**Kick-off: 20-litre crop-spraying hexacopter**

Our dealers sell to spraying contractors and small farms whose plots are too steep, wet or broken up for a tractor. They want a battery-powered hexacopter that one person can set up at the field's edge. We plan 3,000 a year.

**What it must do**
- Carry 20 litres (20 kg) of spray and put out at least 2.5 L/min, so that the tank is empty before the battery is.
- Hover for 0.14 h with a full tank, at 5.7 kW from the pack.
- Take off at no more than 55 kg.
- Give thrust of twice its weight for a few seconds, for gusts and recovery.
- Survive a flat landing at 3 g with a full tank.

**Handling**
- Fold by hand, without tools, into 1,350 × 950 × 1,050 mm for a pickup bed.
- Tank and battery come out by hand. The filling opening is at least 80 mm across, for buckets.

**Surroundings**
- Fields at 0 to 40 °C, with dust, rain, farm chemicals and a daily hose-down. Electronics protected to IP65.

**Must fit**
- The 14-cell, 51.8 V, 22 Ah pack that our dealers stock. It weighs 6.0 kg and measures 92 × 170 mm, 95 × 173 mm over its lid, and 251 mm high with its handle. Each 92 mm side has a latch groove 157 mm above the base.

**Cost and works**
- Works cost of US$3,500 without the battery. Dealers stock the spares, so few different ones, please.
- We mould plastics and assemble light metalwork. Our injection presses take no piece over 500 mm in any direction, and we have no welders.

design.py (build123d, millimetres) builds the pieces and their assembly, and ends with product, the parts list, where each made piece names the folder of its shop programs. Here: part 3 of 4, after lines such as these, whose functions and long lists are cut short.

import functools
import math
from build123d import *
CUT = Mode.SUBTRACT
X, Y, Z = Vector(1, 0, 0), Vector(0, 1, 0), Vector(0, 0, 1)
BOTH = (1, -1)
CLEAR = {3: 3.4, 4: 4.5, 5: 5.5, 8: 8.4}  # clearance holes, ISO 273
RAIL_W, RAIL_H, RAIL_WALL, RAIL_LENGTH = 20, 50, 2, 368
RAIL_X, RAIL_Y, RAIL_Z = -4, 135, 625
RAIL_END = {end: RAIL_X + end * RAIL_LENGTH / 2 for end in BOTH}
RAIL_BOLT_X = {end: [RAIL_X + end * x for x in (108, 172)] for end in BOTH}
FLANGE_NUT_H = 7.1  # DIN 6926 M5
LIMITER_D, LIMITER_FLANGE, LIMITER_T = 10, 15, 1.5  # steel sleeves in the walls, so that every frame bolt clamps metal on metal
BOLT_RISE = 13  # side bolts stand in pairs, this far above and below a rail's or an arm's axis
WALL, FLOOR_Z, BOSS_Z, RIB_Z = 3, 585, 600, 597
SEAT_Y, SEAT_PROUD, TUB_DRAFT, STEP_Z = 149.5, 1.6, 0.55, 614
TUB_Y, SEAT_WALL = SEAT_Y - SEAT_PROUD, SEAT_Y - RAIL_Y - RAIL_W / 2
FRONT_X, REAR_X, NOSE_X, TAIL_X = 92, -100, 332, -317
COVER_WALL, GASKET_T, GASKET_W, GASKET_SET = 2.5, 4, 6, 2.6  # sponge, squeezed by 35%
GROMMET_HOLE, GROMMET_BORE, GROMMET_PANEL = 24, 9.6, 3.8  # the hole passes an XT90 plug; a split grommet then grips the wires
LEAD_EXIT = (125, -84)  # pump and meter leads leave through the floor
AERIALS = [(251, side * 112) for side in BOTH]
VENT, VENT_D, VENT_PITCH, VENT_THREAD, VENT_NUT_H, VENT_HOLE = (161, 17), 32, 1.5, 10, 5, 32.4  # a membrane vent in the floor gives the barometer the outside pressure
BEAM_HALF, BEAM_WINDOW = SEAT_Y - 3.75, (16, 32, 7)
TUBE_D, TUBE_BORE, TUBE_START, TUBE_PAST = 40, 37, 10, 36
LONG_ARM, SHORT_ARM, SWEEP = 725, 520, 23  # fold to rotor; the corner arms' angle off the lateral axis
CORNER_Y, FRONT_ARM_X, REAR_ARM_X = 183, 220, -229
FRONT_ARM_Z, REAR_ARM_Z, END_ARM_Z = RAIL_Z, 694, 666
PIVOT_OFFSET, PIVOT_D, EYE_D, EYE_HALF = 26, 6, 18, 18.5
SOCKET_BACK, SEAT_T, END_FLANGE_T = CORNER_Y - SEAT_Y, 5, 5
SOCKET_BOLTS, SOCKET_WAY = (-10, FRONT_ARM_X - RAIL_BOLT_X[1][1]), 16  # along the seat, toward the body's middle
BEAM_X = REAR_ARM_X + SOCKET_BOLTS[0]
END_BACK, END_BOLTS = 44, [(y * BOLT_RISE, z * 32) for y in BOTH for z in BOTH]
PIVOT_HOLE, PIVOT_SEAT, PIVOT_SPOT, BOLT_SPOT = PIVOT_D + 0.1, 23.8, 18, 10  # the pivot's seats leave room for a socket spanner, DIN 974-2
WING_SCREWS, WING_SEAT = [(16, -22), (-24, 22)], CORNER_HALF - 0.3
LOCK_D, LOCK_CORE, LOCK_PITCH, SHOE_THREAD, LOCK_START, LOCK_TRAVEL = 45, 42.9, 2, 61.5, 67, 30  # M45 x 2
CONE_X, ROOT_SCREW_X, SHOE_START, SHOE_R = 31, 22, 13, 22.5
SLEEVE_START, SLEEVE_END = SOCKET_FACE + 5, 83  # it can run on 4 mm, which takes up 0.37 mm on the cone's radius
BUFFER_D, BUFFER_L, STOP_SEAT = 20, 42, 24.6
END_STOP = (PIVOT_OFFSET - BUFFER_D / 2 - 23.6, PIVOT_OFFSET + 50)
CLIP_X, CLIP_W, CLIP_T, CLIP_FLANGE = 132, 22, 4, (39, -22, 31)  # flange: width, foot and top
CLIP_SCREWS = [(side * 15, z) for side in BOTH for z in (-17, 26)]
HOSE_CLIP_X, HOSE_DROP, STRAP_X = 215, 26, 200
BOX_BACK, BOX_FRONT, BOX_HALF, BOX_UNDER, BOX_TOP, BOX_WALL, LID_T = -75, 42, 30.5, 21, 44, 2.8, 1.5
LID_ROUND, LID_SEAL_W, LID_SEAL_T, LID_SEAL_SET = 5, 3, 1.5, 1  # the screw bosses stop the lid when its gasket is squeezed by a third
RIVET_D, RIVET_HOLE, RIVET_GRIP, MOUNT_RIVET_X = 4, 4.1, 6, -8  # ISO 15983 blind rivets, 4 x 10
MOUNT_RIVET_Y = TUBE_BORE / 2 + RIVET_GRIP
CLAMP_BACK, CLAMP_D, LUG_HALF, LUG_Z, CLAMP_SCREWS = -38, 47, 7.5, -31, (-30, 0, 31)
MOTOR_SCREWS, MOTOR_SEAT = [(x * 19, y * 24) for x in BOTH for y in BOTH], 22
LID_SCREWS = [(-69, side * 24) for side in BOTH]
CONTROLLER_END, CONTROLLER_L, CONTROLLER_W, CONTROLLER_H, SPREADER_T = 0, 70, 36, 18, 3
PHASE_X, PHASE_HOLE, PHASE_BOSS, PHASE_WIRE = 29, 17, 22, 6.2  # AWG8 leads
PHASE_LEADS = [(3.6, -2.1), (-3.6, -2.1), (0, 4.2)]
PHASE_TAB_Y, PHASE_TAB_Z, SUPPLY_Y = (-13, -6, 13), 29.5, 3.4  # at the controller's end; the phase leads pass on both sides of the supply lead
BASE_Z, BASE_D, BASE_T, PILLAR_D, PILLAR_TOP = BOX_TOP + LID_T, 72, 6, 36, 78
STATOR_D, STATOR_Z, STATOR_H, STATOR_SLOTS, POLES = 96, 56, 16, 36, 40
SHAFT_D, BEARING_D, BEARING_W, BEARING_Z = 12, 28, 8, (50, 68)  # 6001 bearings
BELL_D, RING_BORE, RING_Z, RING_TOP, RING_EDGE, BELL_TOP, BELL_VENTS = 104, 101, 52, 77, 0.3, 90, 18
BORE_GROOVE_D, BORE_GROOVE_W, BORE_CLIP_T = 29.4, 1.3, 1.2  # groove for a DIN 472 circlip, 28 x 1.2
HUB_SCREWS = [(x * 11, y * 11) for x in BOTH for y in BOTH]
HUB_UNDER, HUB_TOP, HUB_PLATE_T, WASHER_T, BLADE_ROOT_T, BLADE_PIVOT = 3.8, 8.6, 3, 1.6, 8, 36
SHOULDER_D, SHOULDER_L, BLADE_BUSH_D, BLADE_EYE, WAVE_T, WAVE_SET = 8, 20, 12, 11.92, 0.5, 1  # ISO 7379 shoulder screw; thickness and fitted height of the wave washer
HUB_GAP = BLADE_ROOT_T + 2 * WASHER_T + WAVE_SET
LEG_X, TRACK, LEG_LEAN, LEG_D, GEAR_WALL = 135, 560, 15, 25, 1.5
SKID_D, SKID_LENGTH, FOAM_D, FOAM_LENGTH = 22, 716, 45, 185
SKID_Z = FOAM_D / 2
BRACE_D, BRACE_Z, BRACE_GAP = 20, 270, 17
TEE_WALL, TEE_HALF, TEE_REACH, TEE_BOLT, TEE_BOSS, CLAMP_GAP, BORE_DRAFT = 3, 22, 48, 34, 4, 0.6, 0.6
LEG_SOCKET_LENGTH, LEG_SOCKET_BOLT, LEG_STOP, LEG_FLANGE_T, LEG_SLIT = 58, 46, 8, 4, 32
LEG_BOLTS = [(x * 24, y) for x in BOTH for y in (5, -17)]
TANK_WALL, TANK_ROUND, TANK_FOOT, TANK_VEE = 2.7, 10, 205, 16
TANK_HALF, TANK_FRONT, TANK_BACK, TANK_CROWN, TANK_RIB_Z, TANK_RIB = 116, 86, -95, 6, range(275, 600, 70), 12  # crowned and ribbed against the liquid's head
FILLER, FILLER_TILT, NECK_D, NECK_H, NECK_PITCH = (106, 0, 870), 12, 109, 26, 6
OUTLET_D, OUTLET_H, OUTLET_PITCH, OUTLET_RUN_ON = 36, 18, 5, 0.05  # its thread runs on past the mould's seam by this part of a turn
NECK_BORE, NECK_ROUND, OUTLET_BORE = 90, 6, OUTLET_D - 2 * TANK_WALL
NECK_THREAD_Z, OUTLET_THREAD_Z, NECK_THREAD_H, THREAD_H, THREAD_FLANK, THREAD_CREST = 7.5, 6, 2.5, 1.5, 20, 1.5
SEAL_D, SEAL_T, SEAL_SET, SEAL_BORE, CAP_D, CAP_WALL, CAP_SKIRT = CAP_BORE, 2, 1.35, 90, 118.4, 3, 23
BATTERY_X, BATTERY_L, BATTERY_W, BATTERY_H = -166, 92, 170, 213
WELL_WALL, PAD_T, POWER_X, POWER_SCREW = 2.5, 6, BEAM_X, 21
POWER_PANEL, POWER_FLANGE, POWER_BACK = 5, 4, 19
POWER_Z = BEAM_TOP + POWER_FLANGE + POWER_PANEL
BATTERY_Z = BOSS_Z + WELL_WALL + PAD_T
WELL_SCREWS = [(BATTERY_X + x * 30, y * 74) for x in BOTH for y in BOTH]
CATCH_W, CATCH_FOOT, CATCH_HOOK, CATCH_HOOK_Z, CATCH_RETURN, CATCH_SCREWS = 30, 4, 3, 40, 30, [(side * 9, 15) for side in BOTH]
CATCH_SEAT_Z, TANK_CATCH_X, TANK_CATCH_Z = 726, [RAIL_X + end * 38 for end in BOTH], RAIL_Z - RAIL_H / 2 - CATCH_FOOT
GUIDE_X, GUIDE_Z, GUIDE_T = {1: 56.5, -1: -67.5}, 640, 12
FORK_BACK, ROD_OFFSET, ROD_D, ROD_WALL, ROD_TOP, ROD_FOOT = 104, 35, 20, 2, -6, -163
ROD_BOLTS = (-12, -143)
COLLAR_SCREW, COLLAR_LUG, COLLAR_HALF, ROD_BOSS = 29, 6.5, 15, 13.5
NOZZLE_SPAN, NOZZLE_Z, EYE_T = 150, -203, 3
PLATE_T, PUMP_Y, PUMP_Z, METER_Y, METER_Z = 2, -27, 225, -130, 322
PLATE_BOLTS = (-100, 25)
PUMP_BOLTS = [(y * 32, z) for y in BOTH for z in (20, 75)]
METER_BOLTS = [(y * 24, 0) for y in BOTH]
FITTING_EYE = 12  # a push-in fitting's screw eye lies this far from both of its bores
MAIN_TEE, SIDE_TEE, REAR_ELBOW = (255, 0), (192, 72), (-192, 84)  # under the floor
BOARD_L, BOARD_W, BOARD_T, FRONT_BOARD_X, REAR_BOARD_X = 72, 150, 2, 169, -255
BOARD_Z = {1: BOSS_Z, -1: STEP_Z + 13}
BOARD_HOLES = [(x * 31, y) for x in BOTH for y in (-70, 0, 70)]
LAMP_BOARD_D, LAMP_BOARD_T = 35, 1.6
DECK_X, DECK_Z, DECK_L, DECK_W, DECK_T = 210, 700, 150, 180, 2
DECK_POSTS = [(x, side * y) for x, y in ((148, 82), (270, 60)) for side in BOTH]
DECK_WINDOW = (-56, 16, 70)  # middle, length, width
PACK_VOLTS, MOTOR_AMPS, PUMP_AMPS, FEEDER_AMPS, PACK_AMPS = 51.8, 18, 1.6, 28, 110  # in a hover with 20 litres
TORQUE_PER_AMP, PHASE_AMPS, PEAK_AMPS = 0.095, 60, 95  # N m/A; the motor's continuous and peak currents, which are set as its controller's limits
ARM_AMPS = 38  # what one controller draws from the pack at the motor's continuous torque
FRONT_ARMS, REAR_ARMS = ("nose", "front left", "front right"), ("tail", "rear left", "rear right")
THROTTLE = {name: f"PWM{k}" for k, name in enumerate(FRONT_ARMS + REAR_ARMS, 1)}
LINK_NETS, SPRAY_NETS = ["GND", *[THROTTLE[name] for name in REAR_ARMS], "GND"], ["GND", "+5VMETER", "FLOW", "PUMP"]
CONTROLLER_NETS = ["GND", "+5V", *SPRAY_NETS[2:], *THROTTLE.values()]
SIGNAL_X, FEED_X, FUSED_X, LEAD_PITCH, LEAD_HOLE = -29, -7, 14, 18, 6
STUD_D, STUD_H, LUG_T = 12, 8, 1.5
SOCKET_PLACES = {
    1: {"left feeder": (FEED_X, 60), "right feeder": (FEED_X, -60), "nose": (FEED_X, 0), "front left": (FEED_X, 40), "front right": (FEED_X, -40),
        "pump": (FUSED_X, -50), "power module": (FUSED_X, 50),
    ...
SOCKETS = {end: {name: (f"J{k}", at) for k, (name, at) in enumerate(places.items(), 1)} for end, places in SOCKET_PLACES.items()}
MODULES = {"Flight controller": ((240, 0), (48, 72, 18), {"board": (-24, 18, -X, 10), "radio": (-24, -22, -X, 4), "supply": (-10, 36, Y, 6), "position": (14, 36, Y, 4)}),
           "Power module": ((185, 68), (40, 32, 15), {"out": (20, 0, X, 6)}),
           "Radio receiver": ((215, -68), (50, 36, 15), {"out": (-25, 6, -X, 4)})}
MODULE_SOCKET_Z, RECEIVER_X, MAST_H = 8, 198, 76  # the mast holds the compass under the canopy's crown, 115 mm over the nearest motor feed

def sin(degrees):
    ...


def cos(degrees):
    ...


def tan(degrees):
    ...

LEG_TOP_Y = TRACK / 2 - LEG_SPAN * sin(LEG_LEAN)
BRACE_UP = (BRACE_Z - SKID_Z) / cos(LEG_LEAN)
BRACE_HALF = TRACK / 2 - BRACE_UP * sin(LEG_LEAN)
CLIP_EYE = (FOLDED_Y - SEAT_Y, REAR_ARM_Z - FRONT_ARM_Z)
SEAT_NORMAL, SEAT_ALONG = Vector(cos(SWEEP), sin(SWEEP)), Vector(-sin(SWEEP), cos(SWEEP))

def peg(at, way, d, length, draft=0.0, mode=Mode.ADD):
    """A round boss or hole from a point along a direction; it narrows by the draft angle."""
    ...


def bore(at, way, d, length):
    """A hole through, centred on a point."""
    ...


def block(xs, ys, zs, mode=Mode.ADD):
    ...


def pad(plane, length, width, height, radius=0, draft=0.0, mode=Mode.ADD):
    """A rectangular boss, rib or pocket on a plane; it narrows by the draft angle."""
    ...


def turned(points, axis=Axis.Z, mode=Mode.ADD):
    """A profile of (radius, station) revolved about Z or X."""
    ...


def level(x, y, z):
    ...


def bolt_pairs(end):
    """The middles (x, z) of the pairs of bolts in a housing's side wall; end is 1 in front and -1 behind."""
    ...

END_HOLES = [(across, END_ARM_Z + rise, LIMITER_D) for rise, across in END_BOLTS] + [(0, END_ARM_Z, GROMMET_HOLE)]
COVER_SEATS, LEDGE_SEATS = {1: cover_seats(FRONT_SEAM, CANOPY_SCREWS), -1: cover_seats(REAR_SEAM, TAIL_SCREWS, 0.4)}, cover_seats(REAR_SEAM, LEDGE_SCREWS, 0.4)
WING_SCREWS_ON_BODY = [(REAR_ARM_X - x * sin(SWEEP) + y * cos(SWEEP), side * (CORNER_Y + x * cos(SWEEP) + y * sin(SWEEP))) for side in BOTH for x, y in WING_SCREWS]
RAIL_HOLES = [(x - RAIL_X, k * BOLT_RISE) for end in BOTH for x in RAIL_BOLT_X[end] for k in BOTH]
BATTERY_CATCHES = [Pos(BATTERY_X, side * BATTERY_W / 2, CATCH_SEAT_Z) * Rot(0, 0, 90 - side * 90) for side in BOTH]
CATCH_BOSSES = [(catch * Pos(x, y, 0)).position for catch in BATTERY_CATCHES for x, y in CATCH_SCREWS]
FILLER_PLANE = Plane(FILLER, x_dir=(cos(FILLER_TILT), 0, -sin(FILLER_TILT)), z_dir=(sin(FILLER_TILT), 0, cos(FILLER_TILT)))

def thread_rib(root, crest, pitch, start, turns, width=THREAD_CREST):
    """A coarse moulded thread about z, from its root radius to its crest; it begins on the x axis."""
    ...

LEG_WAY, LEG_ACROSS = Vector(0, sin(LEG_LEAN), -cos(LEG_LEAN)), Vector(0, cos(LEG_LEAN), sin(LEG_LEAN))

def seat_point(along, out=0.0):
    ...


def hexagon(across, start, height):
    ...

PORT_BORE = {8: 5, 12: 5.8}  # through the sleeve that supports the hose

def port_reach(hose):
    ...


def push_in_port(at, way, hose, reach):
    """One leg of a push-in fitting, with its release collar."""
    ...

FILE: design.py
def push_in_fitting(ports, eye):
    """ports: (way, hose). Its bores lie in z = 0; a screw eye stands in the corner between +x and +y."""
    hose = max(size for _, size in ports)
    with BuildPart() as piece:
        Box(hose + 5, hose + 5, hose + 5)
        fillet(piece.edges(), 2)
        for way, size in ports:
            push_in_port((0, 0, 0), way, size, port_reach(hose))
        block((0, eye), (0, eye), (-2, 2))
        peg((eye, eye, -hose / 2 - 4), Z, 8, hose + 8)
        bore((eye, eye, 0), Z, 4.2, 30)
        Box(hose - 2, hose - 2, hose - 2, mode=CUT)
        for way, size in ports:
            peg((0, 0, 0), way, PORT_BORE[size], 40, mode=CUT)
    return piece.part


def make_hose_tee():
    return push_in_fitting([(X, 8), (-X, 8), (Y, 8)], FITTING_EYE)

def make_hose_elbow():
    return push_in_fitting([(X, 8), (Y, 8)], FITTING_EYE)


def make_main_tee():
    return push_in_fitting([(X, 8), (-X, 8), (Y, 12)], FITTING_EYE + 2)


G_EIGHTH, G_PITCH, INLET_H, INLET_REACH = 9.73, 0.907, 8, 20  # ISO 228 G1/8
INLET_WAY = Vector(-cos(45), 0, sin(45))


def make_nozzle_inlet():
    with BuildPart() as piece:
        hexagon(14, 0, 4)
        turned([(0, -9), (G_EIGHTH / 2, -9), (G_EIGHTH / 2, 1), (6.5, 1), (6.5, INLET_H + 3), (4, INLET_H + 6), (0, INLET_H + 6)])
        push_in_port((0, 0, INLET_H), INLET_WAY, 8, INLET_REACH)
        peg((0, 0, INLET_H + 2), -Z, 6, 30, mode=CUT)
        peg((0, 0, INLET_H), INLET_WAY, 5, 30, mode=CUT)
    return piece.part


def make_nozzle_body():
    """With the anti-drip valve's knob on its side."""
    with BuildPart() as piece:
        turned([(0, 0), (8, 0), (8, -28), (10.5, -30), (10.5, -54), (9, -56), (9, -70), (0, -70)])
        peg((0, 0, -42), X, 17, 16)
        peg((14, 0, -42), X, 28, 12)
        peg((26, 0, -42), X, 16, 9, draft=8)
        peg((0, 0, 0), -Z, G_EIGHTH, 8, mode=CUT)
        bore((0, 0, 0), Z, 5, 150)
    return piece.part


def make_nozzle_cap():
    with BuildPart() as piece:
        turned([(0, -58), (14, -58), (14, -74), (10, -77), (9, -81), (5, -84), (0, -84)])
        pad(level(0, 0, -74), 5, 38, 15, 1.5)  # wings
        peg((0, 0, -58), -Z, 18, 12, mode=CUT)
        bore((0, 0, -75), Z, 1.2, 30)
        block((-0.6, 0.6), (-6, 6), (-84, -82), CUT)  # flat-fan slot
    return piece.part


def make_hose_clip():
    with BuildPart() as piece:
        peg((-3, 0, 0), X, TUBE_D + 3, 6)
        peg((-3, 0, -HOSE_DROP), X, 12, 6)
        bore((0, 0, 0), X, TUBE_D, 8)
        bore((0, 0, -HOSE_DROP), X, 8, 8)
    return piece.part


OUTLET_DROP, OUTLET_TURN, PUMP_PORT, PUMP_OUT, METER_PORT, METER_OUT = 28, 36, 46, 29, 38, 14
O_RING_BORE, O_RING_CORD, O_RING_Z = 25, 3.5, 3


def make_outlet_filter():
    """A strainer and elbow on a sealing plug; z = 0 lies on the tank's outlet"""
    plug, root, half = OUTLET_BORE / 2 - 0.7, OUTLET_BORE / 2 - 0.8 * O_RING_CORD, 0.65 * O_RING_CORD
    with BuildPart() as piece:
        turned([(0, 45), (9, 45), (10, 9), (plug - 0.5, 9), (plug, O_RING_Z + half), (root, O_RING_Z + half), (root, O_RING_Z - half), (plug, O_RING_Z - half),
                (plug, -0.2), (OUTLET_D / 2, -0.2), (OUTLET_D / 2, -3), (11, -3), (11, -39), (0, -39)])
        push_in_port((0, 0, -OUTLET_DROP), X, 12, port_reach(12))
        peg((0, 0, -34), Z, 15, 76, mode=CUT)
        peg((0, 0, -OUTLET_DROP), X, PORT_BORE[12], 40, mode=CUT)
        for z in range(10, 40, 6):
            block((-12, 12), (-4, 4), (z, z + 3), CUT)
    return piece.part


def make_outlet_seal():
    with BuildPart() as piece:
        with Locations((0, 0, O_RING_Z)):
            Torus((O_RING_BORE + O_RING_CORD) / 2, O_RING_CORD / 2)
    return piece.part


def make_outlet_nut():
    with BuildPart() as piece:
        turned([(11.3, -3), (OUTLET_D / 2 + 0.3, -3), (OUTLET_D / 2 + 0.3, 15), (22, 15), (22, -5), (21, -6), (11.3, -6)])
        for turn, length in ((-0.1, 0.95), (0.85, 0.7), (1.55, 0.6)):
            groove = thread_rib(OUTLET_D / 2 - 0.4, OUTLET_D / 2 + THREAD_H + 0.3, OUTLET_PITCH, OUTLET_THREAD_Z + turn * OUTLET_PITCH, length, THREAD_CREST + 0.4)
            add(Rot(0, 0, 360 * turn - OUTLET_TURN) * groove, mode=CUT)
        for angle in range(30, 360, 60):  # grip ribs
            peg((22 * cos(angle), 22 * sin(angle), -4), Z, 3, 18)
    return piece.part


def make_cap_vent():
    with BuildPart() as piece:
        turned([(1, -CAP_WALL - 3), (5.2, -CAP_WALL - 3), (6.7, -CAP_WALL), (6, -CAP_WALL), (6, 0), (10, 0), (9, 3), (1, 3.5)])
    return piece.part


def make_pump():
    """Stands on its plate at x = 0, head down, with the ports along y."""
    with BuildPart() as piece:
        pad(level(PUMP_OUT, 0, -20), 52, 52, 46, 9)
        peg((PUMP_OUT, 0, 26), Z, 48, 70)
        chamfer(piece.edges().group_by(Axis.Z)[-1], 3)
        pad(Plane((0, 0, 47.5), x_dir=Y, z_dir=X), 76, 68, 4, 5)
        block((0, 10), (-14, 14), (20, 78))
        for side in BOTH:
            push_in_port((PUMP_OUT, 0, 0), Y * side, 12, PUMP_PORT)
            for x in BOTH:
                peg((PUMP_OUT + x * 18, side * 18, -20), -Z, 6, 2)
        bore((PUMP_OUT, 0, 0), Y, PORT_BORE[12], 2 * PUMP_PORT)
        for y, z in PUMP_BOLTS:
            bore((0, y, z), X, CLEAR[4], 10)
    return piece.part


def make_flow_meter():
    with BuildPart() as piece:
        peg((0, 0, 0), X, 38, 28)
        pad(Plane((0, 0, 0), x_dir=Y, z_dir=X), 58, 12, 4, 4)
        for side in BOTH:
            push_in_port((METER_OUT, 0, 0), Z * side, 12, METER_PORT)
        bore((METER_OUT, 0, 0), Z, PORT_BORE[12], 2 * METER_PORT)
        for y, z in METER_BOLTS:
            bore((0, y, z), X, CLEAR[4], 10)
    return piece.part


# Where each copy stands, what it moves with, and when it is fitted

PLACES, BODIES, JOINS, JOINTS, STOPS, DRIVES, LIMBS, FOLLOWERS, ORDER = {}, {"frame": []}, [], [], [], [], [], [], []


def spot(at, way):
    return Plane(Vector(at), z_dir=way).location


def point(frame, *at):
    return [round(v, 3) for v in (frame * Pos(*at)).position]


def heading(frame, way):
    return [round(v, 6) for v in (frame * Pos(way)).position - frame.position]


def fit(steps, name, *places, body="frame", way=Z, travel=40, join=None):
    """Places copies of a piece and adds their steps. They come in along way, in their own frame; join is (copy, kind)."""
    names, batches = [], {}
    for place in places:
        PLACES.setdefault(name, []).append(place)
        names.append(f"{name}-{len(PLACES[name])}")
        batches.setdefault(tuple(heading(place, way)), []).append(names[-1])
    BODIES.setdefault(body, []).extend(names)
    JOINS.extend([copy, *join] for copy in names if join)
    steps.extend({"put": batch, "from": list(side), "travel": travel} for side, batch in batches.items())
    return names[0] if len(names) == 1 else names


def fit_group(steps, name, inner, side, travel):
    steps += [{"group": name, "steps": inner}, {"put": ["@" + name], "from": list(side), "travel": travel}]


def bolt(steps, length, grip, *heads, body="frame"):
    """M4 screws through a grip, each with its lock nut."""
    fit(steps, f"Screw M4x{length}", *heads, body=body, travel=length + 2)
    fit(steps, "Lock nut M4", *[head * Pos(0, 0, -grip) * Rot(180, 0, 0) for head in heads], body=body, travel=length - grip + 1)


def on_rail(x, z):
    return RAIL_END[-1] < x < RAIL_END[1] and abs(z - RAIL_Z) < RAIL_H / 2


def limiter_length(x, z):
    """It reaches to the rail or the beam; elsewhere it is as long as the drafted wall is thick."""
    if on_rail(x, z):
        return SEAT_WALL
    if round(x) == BEAM_X:
        return SEAT_Y - BEAM_HALF
    return round(4 * (SEAT_PROUD + WALL - (z - LIMITER_FLANGE / 2 - FLOOR_Z) * tan(TUB_DRAFT))) / 4


def fit_limiters(steps, end, tub):
    """A limiter has a flange where a nut or a bolt's head would bear on plastic, and none between two metal faces."""
    holes = [(Vector(NOSE_X if end > 0 else TAIL_X, y, z), X * end) for y, z, _ in END_HOLES[:-1]]
    holes += [(Vector(x, side * SEAT_Y, z + k * BOLT_RISE), Y * side) for side in BOTH for x, z in bolt_pairs(end) for k in BOTH]
    places = {}
    for at, out in holes:
        length, plain = limiter_length(at.X, at.Z), at.X in (BEAM_X, RAIL_BOLT_X[1][1])
        place = spot(at, out) if plain or on_rail(at.X, at.Z) else spot(at - out * length, -out)
        places.setdefault(f"{'Limiter' if plain else 'Flanged limiter'} {length:g}", []).append(place)
    for name, batch in places.items():
        fit(steps, name, *batch, travel=25, join=(tub, "press"))


def frame_bolt(plate, *heads):
    """M5 screws through a plate and a limiter. They end in the cross beam, or in a flange nut behind the rail or the limiter's flange."""
    for head in heads:
        x, _, z = head.position
        grip = plate + limiter_length(x, z) + (RAIL_W if on_rail(x, z) else LIMITER_T)
        length = 25 if round(x) == BEAM_X else next(size for size in (20, 35, 40) if size > grip + FLANGE_NUT_H)
        fit(ORDER, f"Screw M5x{length}", head, travel=length + 2)
        if round(x) != BEAM_X:
            fit(ORDER, "Flange nut M5", head * Pos(0, 0, -grip) * Rot(180, 0, 0), travel=length - round(grip) + 2)


# name: fold station, heading, roll of the fold's frame, reach, hand of the rotor, heading of its blades
ARMS = {
    "nose": ((NOSE_X + END_BACK, 0, END_ARM_Z), 0, -90, SHORT_ARM, 1, -42),
    "front left": ((FRONT_ARM_X, CORNER_Y, FRONT_ARM_Z), 90 - SWEEP, 0, LONG_ARM, -1, 79),
    "front right": ((FRONT_ARM_X, -CORNER_Y, FRONT_ARM_Z), SWEEP - 90, 180, LONG_ARM, -1, 24),
    "tail": ((TAIL_X - END_BACK, 0, END_ARM_Z), 180, -90, SHORT_ARM, -1, -61),
    "rear left": ((REAR_ARM_X, CORNER_Y, REAR_ARM_Z), 90 + SWEEP, 180, LONG_ARM, 1, -28),
    "rear right": ((REAR_ARM_X, -CORNER_Y, REAR_ARM_Z), -90 - SWEEP, 0, LONG_ARM, 1, -11),
}
CORNERS = [name for name, arm in ARMS.items() if arm[3] == LONG_ARM]
ARM = {name: Pos(*arm[0]) * Rot(0, 0, arm[1]) for name, arm in ARMS.items()}
FOLD = {name: ARM[name] * Rot(arm[2], 0, 0) for name, arm in ARMS.items()}
DRIVE = {name: ARM[name] * Pos(arm[3], 0, 0) for name, arm in ARMS.items()}
FORK = {name: DRIVE[name] * Pos(-FORK_BACK, 0, 0) * Rot(0, 0, ARMS[name][2]) for name in CORNERS}
CLIPS = {end: [Plane((end * CLIP_X, side * SEAT_Y, z), x_dir=X * side * end, z_dir=Z * end).location for side in BOTH] for end, z in ((-1, REAR_ARM_Z), (1, FRONT_ARM_Z))}
GROMMET = {name: fold * (spot(seat_point(SOCKET_WAY, -GROMMET_PANEL), SEAT_NORMAL) if name in CORNERS else spot(X * (-END_BACK - GROMMET_PANEL), X)) for name, fold in FOLD.items()}
PLATE_X = LEG_X + BRACE_D / 2
PUMP, METER = Pos(PLATE_X + PLATE_T, PUMP_Y, PUMP_Z), Pos(PLATE_X + PLATE_T, METER_Y, METER_Z)
OUTLET = Pos(0, 0, TANK_FOOT - OUTLET_H) * Rot(0, 0, OUTLET_TURN)
MANIFOLD = Pos(*MAIN_TEE, FLOOR_Z - 10) * Rot(0, 0, 90)
SIDE_TEES = [Pos(SIDE_TEE[0], side * SIDE_TEE[1], FLOOR_Z - 8) * Rot(0, 0, 90 - side * 90) for side in BOTH]
REAR_ELBOWS = [Pos(REAR_ELBOW[0], side * REAR_ELBOW[1], FLOOR_Z - 8) * Rot(0, 0, side * 45 - 45) for side in BOTH]
FORK_TEE = Pos(-FITTING_EYE, ROD_BOSS + 8 - ROD_OFFSET, ROD_BOLTS[1] - FITTING_EYE) * Rot(90, 0, 0)
BOARD = {1: Pos(FRONT_BOARD_X, 0, BOARD_Z[1]), -1: Pos(REAR_BOARD_X, 0, BOARD_Z[-1])}
STUDS = [BOARD[-1] * Pos(*SOCKET_PLACES[-1]["battery"], BOARD_T) * Pos(0, side * LEAD_PITCH / 2, 0) for side in (-1, 1)]
MODULE = {name: Pos(*module[0], DECK_Z + DECK_T) for name, module in MODULES.items()} | {"Satellite receiver": Pos(RECEIVER_X, 0, DECK_Z + DECK_T)}


def fit_body():
    front, rear = [], []
    for end, steps, name in ((1, front, "Front housing"), (-1, rear, "Rear housing")):
        tub = fit(steps, name, Pos())
        # All brass inserts are knurled and melted in, not pressed cold
        fit(steps, "Insert M3", *[Pos(at) for at in COVER_SEATS[end]], join=(tub, "press"))
        fit(steps, "Insert M4", *[spot((end * LEG_X + x, side * (LEG_TOP_Y + y), FLOOR_Z), -Z) for side in BOTH for x, y in LEG_BOLTS], join=(tub, "press"))
        fit(steps, "Short insert M3", *[clip * spot((x, 0, z), Y) for clip in CLIPS[end] for x, z in CLIP_SCREWS], join=(tub, "press"))
        fit_limiters(steps, end, tub)
    fit(front, "Insert M4", *[Pos(x, y, BOSS_Z) for x, y in DECK_POSTS], travel=160, join=("Front housing-1", "press"))
    # Silicone sealant closes the grommets round their wires, the rails' windows and the screws through the floor
    fit(front, "Floor grommet", Pos(*LEAD_EXIT, FLOOR_Z), way=-Z, join=("Front housing-1", "snap"))
    fit(front, "Body vent", Pos(*VENT, FLOOR_Z), way=-Z)
    fit(front, "Vent nut", Pos(*VENT, FLOOR_Z + WALL), travel=12)
    ORDER.extend(front)
    for side, name in ((1, "left rail"), (-1, "right rail")):
        steps, place = [], Pos(RAIL_X, side * RAIL_Y, RAIL_Z) * Rot(0, 0, 90 - side * 90)
        rail = fit(steps, "Rail", place)
        fit(steps, "Rail spacer", *[place * spot((x, -RAIL_W / 2, z), Y) for x, z in RAIL_HOLES], way=-Z, travel=25, join=(rail, "press"))
        fit_group(ORDER, name, steps, -X, 100)
    fit_group(ORDER, "rear body", rear, -X, 100)
    for x in (RAIL_BOLT_X[1][0], *RAIL_BOLT_X[-1]):
        frame_bolt(LIMITER_T, *[spot((x, side * (SEAT_Y + LIMITER_T), RAIL_Z + k * BOLT_RISE), Y * side) for side in BOTH for k in BOTH])
    fit_boards()
    fit(ORDER, "Cross beam", Pos(BEAM_X, 0, 0), travel=70)
    for name, fold in FOLD.items():
        if name in CORNERS:
            fit(ORDER, "Corner socket", fold, way=SEAT_NORMAL)
            frame_bolt(SEAT_T, *[fold * spot(seat_point(along, SEAT_T) + Z * k * BOLT_RISE, SEAT_NORMAL) for along in SOCKET_BOLTS for k in BOTH])
        else:
            fit(ORDER, "End socket", fold, way=X)
            frame_bolt(END_FLANGE_T, *[fold * spot((END_FLANGE_T - END_BACK, y, z), X) for y, z in END_BOLTS])
    for clips in CLIPS.values():
        fit(ORDER, "Arm clip", *clips, way=Y)
        fit(ORDER, "Screw M3x8", *[clip * spot((x, CLIP_T - (abs(x) - 3) * tan(0.6), z), Y) for clip in clips for x, z in CLIP_SCREWS], travel=12)


def fit_landing_gear():
    def foot(end, side):
        return Pos(end * LEG_X, side * TRACK / 2, SKID_Z) * Rot(0, 0, 90 - side * 90) * Rot(LEG_LEAN, 0, 0)

    leg_grip, skid_grip, brace_grip = (d + 2 * TEE_BOSS for d in (LEG_D, SKID_D, BRACE_D))
    for end, name in ((1, "Front brace"), (-1, "Rear brace")):
        steps, tops = [], [Pos(end * LEG_X, side * LEG_TOP_Y, FLOOR_Z) * Rot(0, 0, 90 - side * 90) for side in BOTH]
        fit(steps, name, Pos(end * LEG_X, 0, BRACE_Z) * Rot(-90, 0, 0))
        for side, top in zip(BOTH, tops):
            joint = foot(end, side) * Plane((0, 0, BRACE_UP), x_dir=Z, z_dir=-Y).location
            fit(steps, "Left brace clamp", joint, way=Y)
            fit(steps, "Leg", foot(end, side), travel=290)
            fit(steps, "Right brace clamp", joint, way=-Y)
            fit(steps, "Leg socket", top, way=-LEG_WAY, travel=60)
            bolt(steps, 40, leg_grip, spot((end * LEG_X + leg_grip / 2, side * BRACE_HALF, BRACE_Z), X),
                 top * spot(LEG_WAY * LEG_SOCKET_BOLT + LEG_ACROSS * leg_grip / 2, LEG_ACROSS))
            bolt(steps, 35, brace_grip, spot((end * LEG_X + brace_grip / 2, side * (BRACE_HALF - TEE_BOLT), BRACE_Z), X))
        fit_group(ORDER, name.lower() + " with legs", steps, -Z, 40)
        fit(ORDER, "Screw M4x12", *[top * spot((x, y, -LEG_FLANGE_T), -Z) for top in tops for x, y in LEG_BOLTS], travel=14)
    for side in BOTH:
        steps, middle = [], foot(0, side)
        skid = fit(steps, "Skid", middle * Rot(0, 90, 0))
        for end in BOTH:
            fit(steps, "Skid tee", *[middle * Pos(end * LEG_X, 0, 0) * Rot(0, 0, turn) for turn in (0, 180)], way=Y)
            bolt(steps, 40, skid_grip, middle * spot((end * LEG_X, skid_grip / 2, 0), Y))
            fit(steps, "Skid sleeve", middle * spot((end * (SKID_LENGTH / 2 - FOAM_LENGTH), 0, 0), X * end), travel=200, join=(skid, "press"))
            fit(steps, "Skid plug", middle * spot((end * SKID_LENGTH / 2, 0, 0), X * end), join=(skid, "press"))
        fit_group(ORDER, "left skid" if side > 0 else "right skid", steps, heading(middle, -Z), 50)
        bolt(ORDER, 40, leg_grip, *[foot(end, side) * spot((0, leg_grip / 2, TEE_BOLT), Y) for end in BOTH])


def fit_boards():
    for end, name in ((1, "Front board"), (-1, "Rear board")):
        steps = []
        board = fit(steps, name, BOARD[end])  # all boards are conformal-coated
        if end < 0:
            fit(steps, "Power stud", *STUDS, join=(board, "solder"))
        fit_group(ORDER, name.lower(), steps, Z, 160)
        fit(ORDER, "Tapping screw 2.9", *[BOARD[end] * Pos(x, y, BOARD_T) for x, y in BOARD_HOLES])


def fit_motor(arm_steps, name):
    drive, arm, rotor, steps, bell_steps = DRIVE[name], name + " arm", name + " rotor", [], []
    base = fit(steps, "Motor base", drive, body=arm)
    inner_rings = []
    for z in reversed(BEARING_Z):
        outer = fit([], "Bearing outer ring", drive * Pos(0, 0, z), body=arm, join=(base, "press"))
        inner_rings.append(fit([], "Bearing inner ring", drive * Pos(0, 0, z), body=rotor))
        steps.append({"put": [outer, inner_rings[-1]], "from": [0, 0, -1], "travel": 40})
        if z == BEARING_Z[1]:
            fit(steps, "Bearing spacer", drive * Pos(0, 0, BEARING_Z[0] + BEARING_W), body=arm, way=-Z)
            fit(steps, "Inner spacer", drive * Pos(0, 0, BEARING_Z[0] + BEARING_W), body=rotor, way=-Z)
    fit(steps, "Bore circlip", drive * Pos(0, 0, BEARING_Z[0] - BORE_CLIP_T), body=arm, way=-Z, travel=10, join=(base, "snap"))
    stator = fit(steps, "Stator", drive, body=arm, join=(base, "glue"))
    bell = fit(bell_steps, "Motor bell", drive, body=rotor)
    shaft = fit(bell_steps, "Motor shaft", drive, body=rotor, travel=50, join=(bell, "press"))
    yoke = fit(bell_steps, "Rotor ring", drive * Pos(0, 0, RING_Z), body=rotor, way=-Z, join=(bell, "glue"))
    magnets = fit(bell_steps, "Magnet ring", drive, body=rotor, way=-Z, join=(yoke, "glue"))
    fit_group(steps, name + " bell", bell_steps, Z, 50)
    JOINS.extend([inner, shaft, "glue"] for inner in inner_rings)  # the shaft slides in by hand, wet with retaining compound
    fit(steps, "Circlip", drive * Pos(0, 0, BEARING_Z[0] - 1), body=rotor, way=-Z, travel=10, join=(shaft, "snap"))
    lid = fit(steps, "Mount lid", drive * Pos(0, 0, BOX_TOP), body=arm, way=-Z)
    fit(steps, "Phase seal", drive * Pos(PHASE_X, 0, BOX_TOP), body=arm, way=-Z, travel=10, join=(base, "press"))
    fit(steps, "Lid gasket", drive * Pos(0, 0, BOX_TOP - LID_SEAL_T), body=arm, way=-Z, travel=10, join=(lid, "glue"))  # self-adhesive
    fit(steps, "Motor controller", drive, body=arm, way=-Z, join=(lid, "glue"))  # heat-conducting adhesive; the rotor's wash cools the lid
    fit_group(arm_steps, name + " motor", steps, Z, 40)
    fit(arm_steps, "Screw M4x30", *[drive * spot((x, y, MOTOR_SEAT), -Z) for x, y in MOTOR_SCREWS], body=arm, travel=100)
    arm_steps[-1] = {"put": arm_steps[-1]["put"], "path": [[0, 0, -100], heading(drive, X * 140)]}
    fit(arm_steps, "Screw M3x8", *[drive * Pos(x, y, BASE_Z) for x, y in LID_SCREWS], body=arm)
    JOINTS.append({"name": rotor, "type": "hinge", "on": arm, "moves": rotor, "at": point(drive, 0, 0, STATOR_Z + STATOR_H / 2), "axis": [0, 0, ARMS[name][4]]})
    DRIVES.append({"joint": rotor, "by": [stator, magnets], "rated": round(TORQUE_PER_AMP * PHASE_AMPS, 1), "peak": round(TORQUE_PER_AMP * PEAK_AMPS, 1), "speed": 3400 * 6})


def fit_fork(arm_steps, name, tube_copy):
    fork, arm, body, steps = FORK[name], name + " arm", name + " fork", []
    rod = fork * Pos(0, -ROD_OFFSET, 0)
    clamp = fit(steps, "Fork clamp", fork, body=arm, join=(tube_copy, "clamp"))
    plugged = []
    drop = fit(plugged, "Drop rod", rod, body=body)
    fit(plugged, "Rod plug", rod * Pos(0, 0, ROD_TOP), body=body, travel=10, join=(drop, "press"))
    fit_group(steps, name + " rod", plugged, heading(rod, -Z), 60)
    fit(steps, "Nozzle yoke", rod, body=body, way=-Z)
    fit(steps, "Fork tee", fork * FORK_TEE, body=body, way=-Z)
    bolt(steps, 40, 2 * COLLAR_HALF, rod * spot((COLLAR_HALF, 0, ROD_BOLTS[0]), X), body=arm)
    bolt(steps, 50, 2 * ROD_BOSS + 16, rod * spot((0, ROD_BOSS + 16, ROD_BOLTS[1]), Y), body=body)
    for side in BOTH:
        nozzle = fork * nozzle_place(side)
        fit(steps, "Nozzle body", nozzle, body=body, way=-Z)
        fit(steps, "Nozzle inlet", nozzle * Pos(0, 0, EYE_T), body=body)
        fit(steps, "Nozzle cap", Pos(nozzle.position), body=body, way=-Z)  # every fan stands across the line of flight
    fit_group(arm_steps, body, steps, heading(ARM[name], X), 170)
    bolt(arm_steps, 20, 2 * COLLAR_LUG, fork * Pos(0, COLLAR_SCREW, COLLAR_LUG), body=arm)
    JOINTS.append({"name": body, "type": "hinge", "on": arm, "moves": body, "at": point(rod, 0, 0, ROD_BOLTS[0]), "axis": heading(fork, -X),
                   "range": [0, 90], "holds_by": [clamp, drop]})  # the pivot bolt's lock nut sets the pinch of the cheeks


def nozzle_place(side):
    return Pos(side * NOZZLE_SPAN, -ROD_OFFSET, NOZZLE_Z) * Rot(0, 0, 90 - side * 90)


def stowed(name, turn=180):
    """Joint values that make an arm ready to fold: sleeve off, blades side by side along the arm. A front arm's are turned outward, clear of the rear arm."""
    _, arm_heading, roll, _, hand, blade_heading = ARMS[name]
    aside = (turn if roll == 0 else -turn) if name.startswith("front") else 0
    return {name + " lock": UNLOCKED, name + " rotor": (arm_heading + 90 - blade_heading) * hand % 360 + aside * hand, name + " blade 1": 90, name + " blade 2": -90}


def before_folding(name):
    """A rear arm folds first, its fork swung out to pass over the front arm; the front arm follows."""
    front, rear = (end + " " + name.split()[-1] for end in ("front", "rear"))
    if name not in CORNERS:
        return stowed(name)
    return {**stowed("nose"), **stowed(front), **stowed(rear), rear + " fork": 90, **({rear + " fold": FOLD_RANGE[rear]} if name == front else {})}


def spring_jaws(name, tube_copy):
    """The jaws of the clip that takes an arm; its tube presses them apart."""
    k = CORNERS.index(name)
    clip, (y, z) = PLACES["Arm clip"][k], CLIP_EYE
    for side, jaw in ((1, name + " far jaw"), (-1, name + " near jaw")):
        low, high = sorted((z + side * 3, z + side * 30))
        box = [[-CLIP_W, y - 25, low], [CLIP_W, y + 30, high]]
        LIMBS.append({"name": jaw, "of": f"Arm clip-{k + 1}", "box": box, "at": point(clip, 0, y - 22, z + side * 3), "axis": heading(clip, X * side), "range": [0, 6]})
        FOLLOWERS.append({"joint": jaw, "between": [jaw, tube_copy], "toward": -1})


def fit_arm(name):
    frame, fold, drive, arm, steps, lamp = ARM[name], FOLD[name], DRIVE[name], name + " arm", [], []
    corner = name in CORNERS
    tube_copy = fit(steps, "Long arm tube" if corner else "Short arm tube", frame, body=arm)
    root = fit(steps, "Arm root", fold, body=arm, way=-X, travel=70, join=(tube_copy, "glue"))
    fit(steps, "Pivot bush", *[fold * spot((0, PIVOT_OFFSET, side * EYE_HALF), Z * side) for side in BOTH], body=arm, join=(root, "press"))
    shoe = fit(steps, "Lock shoe", fold, body=arm, way=X, travel=ARMS[name][3] + 30, join=(tube_copy, "glue"))
    fit(steps, "Screw M4x8", fold * spot((ROOT_SCREW_X, SHOE_R, 0), Y), body=arm)
    sleeve = fit(steps, "Lock sleeve", fold, body=name + " sleeve", way=X, travel=ARMS[name][3] + 20)
    if corner:
        fit(steps, "Hose clip", frame * Pos(HOSE_CLIP_X, 0, 0), body=arm, way=X, travel=580, join=(tube_copy, "clamp"))
        fit_fork(steps, name, tube_copy)
        spring_jaws(name, tube_copy)
    else:  # this strap ties the folded blades to an arm that hangs down; in flight it is wound round the tube
        steps.append({"put": [fit([], "Blade strap", frame * spot((STRAP_X, 0, 0), X), body=arm, join=(tube_copy, "tie"))], "in_place": "wound"})
    mount = fit(steps, "Motor mount", drive, body=arm, way=X, travel=120, join=(tube_copy, "clamp"))
    fit(steps, "Screw M4x16", *[drive * spot((x, LUG_HALF, LUG_Z), Y) for x in CLAMP_SCREWS], body=arm)
    fit(steps, "Blind rivet", *[drive * spot((MOUNT_RIVET_X, side * MOUNT_RIVET_Y, 0), Y * side) for side in BOTH], body=arm, travel=20, join=(tube_copy, "stake"))
    fit_motor(steps, name)  # silicone sealant closes the box's window round the wires
    lens_place = drive * Pos(BOX_FRONT, 0, 0) * Rot(0, 90, 0)
    lens = fit(lamp, "Lamp lens", lens_place, body=arm, join=(mount, "glue"))  # silicone, which seals and can be cut for repair
    fit(lamp, "Lamp board", lens_place * Pos(0, 0, -LAMP_BOARD_T), body=arm, way=-Z, join=(lens, "glue"))
    fit_group(steps, name + " lamp", lamp, heading(frame, X), 20)
    fit_group(ORDER, arm, steps, heading(frame, X), 100)
    up = -1 if ARMS[name][2] == 180 or name == "nose" else 1
    fit(ORDER, "Pivot bolt", fold * spot((0, PIVOT_OFFSET, up * PIVOT_SEAT), Z * up), travel=60)
    fit(ORDER, "Lock nut M6", fold * spot((0, PIVOT_OFFSET, -up * PIVOT_SEAT), Z * -up))
    fit(ORDER, "Arm grommet", GROMMET[name], way=-Z, travel=10, join=("Front housing-1" if name in FRONT_ARMS else "Rear housing-1", "snap"))
    socket = f"Corner socket-{CORNERS.index(name) + 1}" if corner else f"End socket-{1 + (name == 'tail')}"
    JOINTS.insert(0, {"name": name + " fold", "type": "hinge", "on": "frame", "moves": arm, "at": point(fold, 0, PIVOT_OFFSET, 0), "axis": heading(fold, Z),
                       "range": [0, FOLD_RANGE[name]], "after": before_folding(name), "holds_by": [sleeve, socket]})
    JOINTS.append({"name": name + " lock", "type": "screw", "on": arm, "moves": name + " sleeve", "at": point(frame, SLEEVE_START, 0, 0), "axis": heading(frame, X),
                   "pitch": LOCK_PITCH, "range": [0, UNLOCKED], "comes_out": True})
    STOPS.append({"joint": name + " fold", "at": 0, "between": [tube_copy, socket]})
    if not corner:
        stop = fit(ORDER, "Stop buffer", fold * Pos(*END_STOP, -BUFFER_L / 2), way=Y)
        fit(ORDER, "Stop bolt", fold * spot((*END_STOP, up * STOP_SEAT), Z * up), travel=62, join=(stop, "press"))
        fit(ORDER, "Lock nut M8", fold * spot((*END_STOP, -up * STOP_SEAT), Z * -up))
        STOPS.append({"joint": name + " fold", "at": FOLD_RANGE[name], "between": [shoe, stop]})


UNLOCKED = 360 * LOCK_TRAVEL / LOCK_PITCH
FOLD_RANGE = {name: 90 + SWEEP * (name in CORNERS) for name in ARMS}


def fit_propeller(name):
    _, arm_heading, _, _, hand, blade_heading = ARMS[name]
    hub, rotor, steps = DRIVE[name] * Pos(0, 0, BELL_TOP) * Rot(0, 0, blade_heading - arm_heading), name + " rotor", []
    PLACES["Motor bell"][list(ARMS).index(name)] *= Rot(0, 0, blade_heading - arm_heading)
    root, top = HUB_TOP + WASHER_T, HUB_UNDER + SHOULDER_L
    fit(steps, "Propeller hub", hub, body=rotor)
    pivots = [hub * Rot(0, 0, turn) * Pos(BLADE_PIVOT, 0, 0) for turn in (0, 180)]
    fit(steps, "Blade bolt", *[pivot * spot((0, 0, HUB_UNDER), -Z) for pivot in pivots], body=rotor)
    for k, pivot in enumerate(pivots, 1):
        body, bushed = f"{name} blade {k}", []
        washer = fit(steps, "Friction washer", pivot * Pos(0, 0, HUB_TOP), body=rotor)
        copy = fit(bushed, "Blade CCW" if hand > 0 else "Blade CW", pivot * Pos(0, 0, root + BLADE_ROOT_T / 2), body=body)
        fit(bushed, "Blade bush", pivot * Pos(0, 0, root), body=body, join=(copy, "press"))
        fit_group(steps, body, bushed, Z, 40)
        fit(steps, "Friction washer", pivot * Pos(0, 0, root + BLADE_ROOT_T), body=rotor)
        fit(steps, "Wave washer", pivot * Pos(0, 0, root + BLADE_ROOT_T + WASHER_T), body=rotor)
        JOINTS.append({"name": body, "type": "hinge", "on": rotor, "moves": body, "at": point(pivot, 0, 0, root + BLADE_ROOT_T / 2), "axis": [0, 0, 1],
                       "range": [-115, 115], "holds_by": [washer, copy]})
    fit(steps, "Hub plate", hub * Pos(0, 0, HUB_TOP + HUB_GAP), body=rotor)
    # The nut is tightened on the bolt's shoulder, so the wave washer alone sets the blade's friction.
    fit(steps, "Washer M6", *[pivot * Pos(0, 0, top) for pivot in pivots], body=rotor)
    fit(steps, "Lock nut M6", *[pivot * Pos(0, 0, top + WASHER_T) for pivot in pivots], body=rotor)
    fit_group(ORDER, name + " propeller", steps, Z, 30)
    fit(ORDER, "Screw M4x30", *[hub * Pos(x, y, top) for x, y in HUB_SCREWS], body=rotor)


def fit_spray_feed():
    steps = []
    fit(steps, "Pump plate", Plane.YZ.offset(PLATE_X).location)
    for name, place, holes in (("Pump", PUMP, PUMP_BOLTS), ("Flow meter", METER, METER_BOLTS)):
        fit(steps, name, place, way=X)
        bolt(steps, 12, 4 + PLATE_T, *[place * spot((4, y, z), X) for y, z in holes])
    fit_group(ORDER, "pump set", steps, X, 60)
    bolt(ORDER, 30, PLATE_T + BRACE_D, *[spot((PLATE_X + PLATE_T, y, BRACE_Z), X) for y in PLATE_BOLTS])
    fit(ORDER, "Main tee", MANIFOLD, way=-Z)
    bolt(ORDER, 30, 20 + WALL, MANIFOLD * spot((FITTING_EYE + 2, FITTING_EYE + 2, -10), -Z))
    fit(ORDER, "Side tee", *SIDE_TEES, way=-Z)
    fit(ORDER, "Hose elbow", *REAR_ELBOWS, way=-Z)
    bolt(ORDER, 25, 16 + WALL, *[place * spot((FITTING_EYE, FITTING_EYE, -8), -Z) for place in SIDE_TEES + REAR_ELBOWS])

def fit_avionics():
    fit(ORDER, "Aerial", *[Pos(x, y, FLOOR_Z) for x, y in AERIALS], way=-Z)
    fit(ORDER, "Aerial nut", *[Pos(x, y, FLOOR_Z + WALL) for x, y in AERIALS], travel=12)
    fit(ORDER, "Deck post", *[Pos(x, y, BOSS_Z) for x, y in DECK_POSTS], travel=160)
    deck = fit(ORDER, "Deck", Pos(DECK_X, 0, DECK_Z), travel=60)
    fit(ORDER, "Screw M4x8", *[Pos(x, y, DECK_Z + DECK_T) for x, y in DECK_POSTS])
    for name, place in MODULE.items():
        fit(ORDER, name, place, join=(deck, "glue"))  # each sticks on its own peelable foam pad


def fit_covers():
    steps = []
    fit(ORDER, "Power socket", Pos(POWER_X, 0, POWER_Z), travel=60)  # its lead goes down through the beam, and its lugs onto the studs
    fit(ORDER, "Terminal nut", *[stud * Pos(0, 0, STUD_H + LUG_T) for stud in STUDS])
    well = fit(steps, "Battery well", Pos())  # a bead of silicone seals its edges and its two drains to the housing
    fit(steps, "Insert M3", *[Pos(at) for at in LEDGE_SEATS], join=(well, "press"))
    fit(steps, "Catch", *BATTERY_CATCHES)
    fit(steps, "Tapping screw 3.5x13", *[Pos(at + Z * CATCH_FOOT) for at in CATCH_BOSSES])
    fit_group(ORDER, "well", steps, Z, 150)
    fit(ORDER, "Screw M3x8", *[Pos(POWER_X, side * POWER_SCREW, POWER_Z) for side in BOTH])
    fit(ORDER, "Tapping screw 3.5", *[Pos(x, y, BOSS_Z + WELL_WALL) for x, y in WELL_SCREWS], travel=150)
    fit(ORDER, "Battery pad", Pos(BATTERY_X, 0, BATTERY_Z - PAD_T), travel=150, join=(well, "glue"))
    for tub, seal, cover in (("Front housing-1", "Canopy gasket", "Canopy"), ("Rear housing-1", "Rear gasket", "Rear cover")):
        fit(ORDER, seal, Pos(), travel=130, join=(tub, "glue"))  # it stays on the rim when the cover is lifted
        fit(ORDER, cover, Pos(), travel=130)
    seats = COVER_SEATS[1] + COVER_SEATS[-1] + LEDGE_SEATS + [(x, y, REAR_ARM_Z + WING_SEAT) for x, y in WING_SCREWS_ON_BODY]
    fit(ORDER, "Screw M3x8", *[Pos(x, y, z + COVER_WALL) for x, y, z in seats], travel=60)


def fit_tank_and_battery():
    steps, mouth = [], FILLER_PLANE.offset(NECK_H).location
    for k, side in enumerate(BOTH, 1):
        corners = [Plane((GUIDE_X[end], side * (RAIL_Y - RAIL_W / 2), GUIDE_Z), x_dir=X * end, z_dir=Z * end * side).offset(-GUIDE_T / 2).location for end in BOTH]
        fit(ORDER, "Tank guide", *corners, way=-Y, travel=20, join=(f"Rail-{k}", "glue"))
        catches = [Pos(x, side * TANK_HALF, TANK_CATCH_Z) * Rot(0, 0, 90 - side * 90) for x in TANK_CATCH_X]
        fit(ORDER, "Catch", *catches, way=-Z, travel=60)
        fit(ORDER, "Blind rivet", *[catch * spot((x, y, 0), -Z) for catch in catches for x, y in CATCH_SCREWS], travel=20, join=(f"Rail-{k}", "stake"))
    tank = fit(steps, "Tank", Pos())
    # The O-ring is stretched into its groove and squeezed by a fifth in the outlet's bore; the union nut holds the plug in
    outlet = [fit([], "Outlet filter", OUTLET), fit([], "Outlet seal", OUTLET, join=(tank, "press")), fit([], "Outlet nut", OUTLET, body="outlet nut")]
    JOINS.append([outlet[1], outlet[0], "press"])
    steps.append({"put": outlet, "from": [0, 0, -1], "travel": 50, "lead": OUTLET_PITCH, "at": point(OUTLET, 0, 0, 0)})
    JOINTS.append({"name": "outlet nut", "type": "screw", "on": "frame", "moves": "outlet nut", "at": point(OUTLET, 0, 0, 0), "axis": [0, 0, -1],
                   "pitch": OUTLET_PITCH, "range": [0, 810], "comes_out": True})
    fit_group(ORDER, "tank", steps, Z, 640)
    JOINS.extend([tank, f"Catch-{k}", "snap"] for k in (3, 4, 5, 6))
    steps = []
    cap = fit(steps, "Filler cap", mouth * Pos(0, 0, SEAL_SET), body="cap")
    fit(steps, "Cap seal", mouth * Pos(0, 0, SEAL_SET - SEAL_T), body="cap", way=-Z, join=(cap, "press"))  # cut oversize, and pushed in behind the thread
    fit(steps, "Cap vent", mouth * Pos(0, 0, SEAL_SET + CAP_WALL), body="cap", join=(cap, "snap"))
    fit_group(ORDER, "cap", steps, heading(mouth, Z), 36)
    ORDER[-1].update(lead=NECK_PITCH, at=point(mouth, 0, 0, 0))
    JOINTS.append({"name": "filler cap", "type": "screw", "on": "frame", "moves": "cap", "at": point(mouth, 0, 0, 0), "axis": heading(mouth, Z),
                   "pitch": NECK_PITCH, "range": [0, 1440], "comes_out": True})
    battery = fit(ORDER, "Battery", Pos(BATTERY_X, 0, BATTERY_Z), travel=330)
    JOINS.extend([battery, f"Catch-{k}", "snap"] for k in (1, 2))
    fit(ORDER, "Power plug", Pos(POWER_X, 0, POWER_Z), travel=60, join=("Power socket-1", "press"))  # held by its sprung contacts, and pulled by hand


fit_body()
fit_landing_gear()
fit_spray_feed()
for arm_name in ARMS:
    fit_arm(arm_name)
fit_avionics()
fit_covers()
fit_tank_and_battery()
for arm_name in ARMS:
    fit_propeller(arm_name)


# Wiring
# 51.8 V, 110 A in a hover: battery, AS150U plug, lugs on the rear board's studs, two feeders through the rails, front board. Each board feeds
#   three motor controllers by XT90 plugs; the front board also feeds the pump (5 A fuse) and the power module (2 A fuse).
#   The motor feeds have no fuses, as one that blew would stop a rotor; the pack's protection and the controllers' limits guard them.
#   All power wires are silicone, good for 200 C; the two short 16 mm2 leads run about 50 K warm while the tank is full.
# Phases, 37 A in a hover, 60 A continuous and 95 A for seconds: each 80 A controller to its motor, by three AWG8 leads.
# 5 V, 1.25 A on two contacts a pole: power module to flight controller, and from there to the radio receiver, the satellite receiver
#   and, through a resettable fuse, the flow meter.
# 12 V, 0.1 A: each motor controller to its lamp.
# The flight controller sends throttle pulses to six controllers and the pump, and counts the flow meter's pulses.
# The pilot stops the motors by radio; they stop when the pulses fail, and the battery plug isolates everything.

CUT_LENGTHS = {"battery lead": 175, "main lead": 86, "signal link": 660, "left feeder": 675, "right feeder": 675, "lamp": 78, "controller lead": 160,
               "phase U": 45, "phase V": 34, "phase W": 40,
               "power module lead": 140, "supply lead": 43, "radio lead": 85, "position lead": 130, "left aerial lead": 315, "right aerial lead": 160}
# From the mount's window to the grommet, with slack for the fold; on to the fork; to the power plug; to the signal plug
ARM_LENGTHS = {"nose": (678, 130, 75, 110), "front": (898, 100, 73, 100), "tail": (678, 39, 62, 100), "rear": (898, 130, 70, 85)}


def end_on(copy, by, frame, at, out, row=None, **more):
    return {"on": copy, "by": by, "at": point(frame, *at), "out": heading(frame, out), **({"row": heading(frame, row)} if row else {}), **more}


def board_end(end, socket, **more):
    return {"board": "Front board-1" if end > 0 else "Rear board-1", "ref": SOCKETS[end][socket][0], **more}


def feed_end(end, socket, **more):
    return board_end(end, socket, by="XT90", keyed="all XT90 sockets lie in parallel, so any plug suits any", **more)


def over(end, socket, rise, x=0, y=0):
    at = SOCKETS[end][socket][1]
    return point(BOARD[end], at[0] + x, at[1] + y, rise)


def module_end(name, socket):
    x, y, way, pins = MODULES[name][2][socket]
    return end_on(name + "-1", f"JST GH {pins}", MODULE[name], (x, y, MODULE_SOCKET_Z), way, Z.cross(way), keyed="labelled")


def power_pair(a, b, size, amps, plus="VBAT"):
    return [["GND", a + ".1", b + ".1", size + " silicone black", amps], [plus, a + ".2", b + ".2", size + " silicone red", amps]]


def signal_wires(a, b, nets, amps=0.05):
    colours = iter(("white", "yellow", "orange", "green", "blue", "violet", "grey", "brown"))
    return [[net, f"{a}.{pin}", f"{b}.{pin}", "AWG26 silicone " + ("black" if net == "GND" else "red" if "+" in net else next(colours)), amps] for pin, net in enumerate(nets, 1)]


def lead(name, after, a, b, way, wires, **cover):
    return {"name": name, "after": after, "ends": {"a": a, "b": b}, "runs": [{"via": ["a", CUT_LENGTHS[name], *way, "b"], **cover}], "wires": wires}


def arm_harnesses(name):
    k, drive, frame, fold = list(ARMS).index(name) + 1, DRIVE[name], ARM[name], FOLD[name]
    end, side, controller = 1 if name in FRONT_ARMS else -1, -1 if "right" in name else 1, f"Motor controller-{k}"
    way = [point(drive, *at) for at in ((16, 1, 8), (6, 0, -6), (-30, 0, -8))] + [point(frame, 90, 0, -4), point(frame, 0, 0, 0)]
    if name in CORNERS and end > 0:
        inside, fork, along = [], [186, side * 72, 672], [-0.6, -side * 0.8, 0]
    elif name in CORNERS:  # under the cross beam
        inside, fork, along = [[-216, side * 122, 682], [-238, side * 108, 666], [-264, side * 98, 678]], [-274, side * 76, 698], [0.1, -side * 0.95, 0.3]
    else:
        inside, fork, along = ([], [205, 0, 668], [-1, 0, 0]) if end > 0 else ([], [-288, -8, 686], [0.6, -0.4, 0.65])
    lengths, grommet, mount = ARM_LENGTHS[name.split()[0]], f"Arm grommet-{k}", f"Motor mount-{k}"
    feed = {"name": name + " arm", "after": f"@{name} arm",
            "ends": {"power": end_on(controller, "lead", drive, (CONTROLLER_END, SUPPLY_Y, 34), X, Y), "plug": feed_end(end, name), "signal": board_end(end, name + " signal")},
            "holds": {"window": {"by": "glue", "on": mount, "after": mount, "at": point(drive, 17, SUPPLY_Y, BOX_UNDER), "along": heading(drive, Vector(0.28, 0, -0.96))},
                      "wall": {"by": grommet, "after": grommet, "at": point(GROMMET[name], 0, 0, GROMMET_PANEL / 2), "along": heading(GROMMET[name], -Z)},
                      "fork": {"at": fork, "along": along}},
            "runs": [{"via": ["power", 23, "window", lengths[0], *way, "wall"], "cover": "braid"}, {"via": ["wall", lengths[1], *inside, "fork"], "cover": "twisted"},
                     ["fork", lengths[2], over(end, name, 58), "plug"], ["fork", lengths[3], over(end, name + " signal", 40), "signal"]],
            "wires": power_pair("power", "plug", "AWG12", ARM_AMPS) + [["GND", "power.3", "signal.1", "AWG26 silicone black", 0.01],
                                                                       [THROTTLE[name], "power.4", "signal.2", "AWG26 silicone white", 0.01]]}
    phases = [lead("phase " + phase, controller, end_on(f"Stator-{k}", "lead", drive, (PHASE_X + x, y, BOX_TOP), -Z),
                   end_on(controller, "solder", drive, (CONTROLLER_END, tab, PHASE_TAB_Z), X), [point(drive, PHASE_X + x - 15, 0.9 * tab, PHASE_TAB_Z - 1)],
                   [[phase, "a.1", "b.1", "AWG8 silicone black", PHASE_AMPS]]) for phase, (x, y), tab in zip("UVW", PHASE_LEADS, PHASE_TAB_Y)]
    lamp = lead("lamp", f"@{name} motor", end_on(controller, "lead", drive, (CONTROLLER_END, 14, 38), X, Y), {"board": f"Lamp board-{k}", "ref": "J1", "out": heading(frame, -X)},
                [point(drive, 14, 6, 38), point(drive, 25, 2, 26), point(drive, 28, 9, 6)], signal_wires("a", "b", ["GND", "+12V"], 0.1))
    return [feed, *[{**short, "name": f"{name} {short['name']}"} for short in (*phases, lamp)]]


def through_rail(side, aside=0):
    return [[x, side * (RAIL_Y + aside), RAIL_Z] for x in (RAIL_END[-1] - 2, 0, RAIL_END[1])]


def body_harnesses():
    socket = Pos(POWER_X, 0, POWER_Z)
    harnesses = [
        lead("battery lead", "Power plug-1", end_on("Battery-1", "lead", Pos(BATTERY_X, 0, BATTERY_Z), (-28, 55, BATTERY_H), Z, Y, pitch=8),
             end_on("Power socket-1", "XT90", socket, (0, 0, 32), Z, Y, drawn="Power plug-1", amps=150, mm2=16),
             [[-205, 42, 855], [-230, 10, 845]], power_pair("a", "b", "16 mm2", PACK_AMPS), cover="braid"),
        lead("signal link", "@rear board", board_end(-1, "link"), board_end(1, "link"),
             [over(-1, "link", 28), [-276, 82, 648], [-250, 100, 632], [-220, 108, 622], *through_rail(1, -5), [190, 122, 628], [170, 100, 636], over(1, "link", 28)], signal_wires("a", "b", LINK_NETS), cover="braid")]
    for k, (stud, (net, _, _, *size)) in enumerate(zip(STUDS, power_pair("a", "b", "16 mm2", PACK_AMPS))):
        ends = end_on("Power socket-1", "lead", socket, (0, 12 * k - 6, -POWER_BACK), -Z), end_on(f"Power stud-{k + 1}", "ring M5", stud, (0, 0, STUD_H), X, amps=150, mm2=16)
        harnesses.append({**lead("main lead", "Power socket-1", *ends, [], [[net, "a.1", "b.1", *size]]), "name": net + " main lead"})
    # A feeder is drawn through its rail on the bench, and then gets its plugs.
    for side, name in ((1, "left feeder"), (-1, "right feeder")):
        way = [over(-1, name, 52, 0, side * 12), [-252, side * 90, 652], [-222, side * 114, 636], *through_rail(side, 2), [203, side * 128, 648], [186, side * 100, 668], over(1, name, 58, 2, side * 10)]
        harnesses.append(lead(name, "@rear board", *[feed_end(end, name, fitted_in_place=True) for end in (-1, 1)], way,
                              power_pair("a", "b", "AWG10", FEEDER_AMPS), cover="braid"))
    return harnesses


def avionics_harnesses():
    last, window, flight = "Satellite receiver-1", DECK_X + DECK_WINDOW[0], "Flight controller"
    harnesses = [
        lead("controller lead", last, module_end(flight, "board"), board_end(1, "controller"), [[window + 10, 14, 710], [window, 12, 695]], signal_wires("a", "b", CONTROLLER_NETS)),
        lead("power module lead", last, end_on("Power module-1", "lead", MODULE["Power module"], (-8, -16, MODULE_SOCKET_Z), -Y, X), board_end(1, "power module", keyed="labelled"),
             [[window + 10, 28, 710], [window, 26, 696], over(1, "power module", 50, 0, -14)], power_pair("a", "b", "AWG20", 0.3, "VAUX")),
        lead("supply lead", last, module_end("Power module", "out"), module_end(flight, "supply"), [[224, 62, 710]], signal_wires("a", "b", ["+5V", "+5V", "SENSE", "TEMP", "GND", "GND"], 0.63)),
        lead("radio lead", last, module_end("Radio receiver", "out"), module_end(flight, "radio"), [[170, -42, 710]], signal_wires("a", "b", ["+5V", "SBUS", "DATA", "GND"], 0.4)),
        lead("position lead", last, end_on(last, "lead", MODULE["Satellite receiver"], (0, 18, MAST_H), -Z, X), module_end(flight, "position"), [[222, 44, 735], [252, 62, 716]],
             signal_wires("a", "b", ["+5V", "CANH", "CANL", "GND"], 0.2), cover="twisted")]
    for (x, y), name, way in zip(AERIALS, ("left aerial lead", "right aerial lead"), ([[292, -48, 708], [309, -10, 700], [294, 46, 696], [262, 100, 676]], [[274, -92, 708], [260, -112, 675]])):
        ends = {"a": end_on("Radio receiver-1", "SMA", MODULE["Radio receiver"], (25, 9 if y > 0 else -9, MODULE_SOCKET_Z), X, keyed="either aerial suits either socket"),
                "b": end_on(f"Aerial-{1 if y > 0 else 2}", "lead", Pos(x, y, FLOOR_Z), (0, 0, 10), Z)}
        harnesses.append({"name": name, "after": last, "ends": ends, "runs": [["a", CUT_LENGTHS[name], *way, "b"]], "cables": [{"kind": "coax RG178", "d": 1.8, "from": "a", "to": "b"}]})
    return harnesses
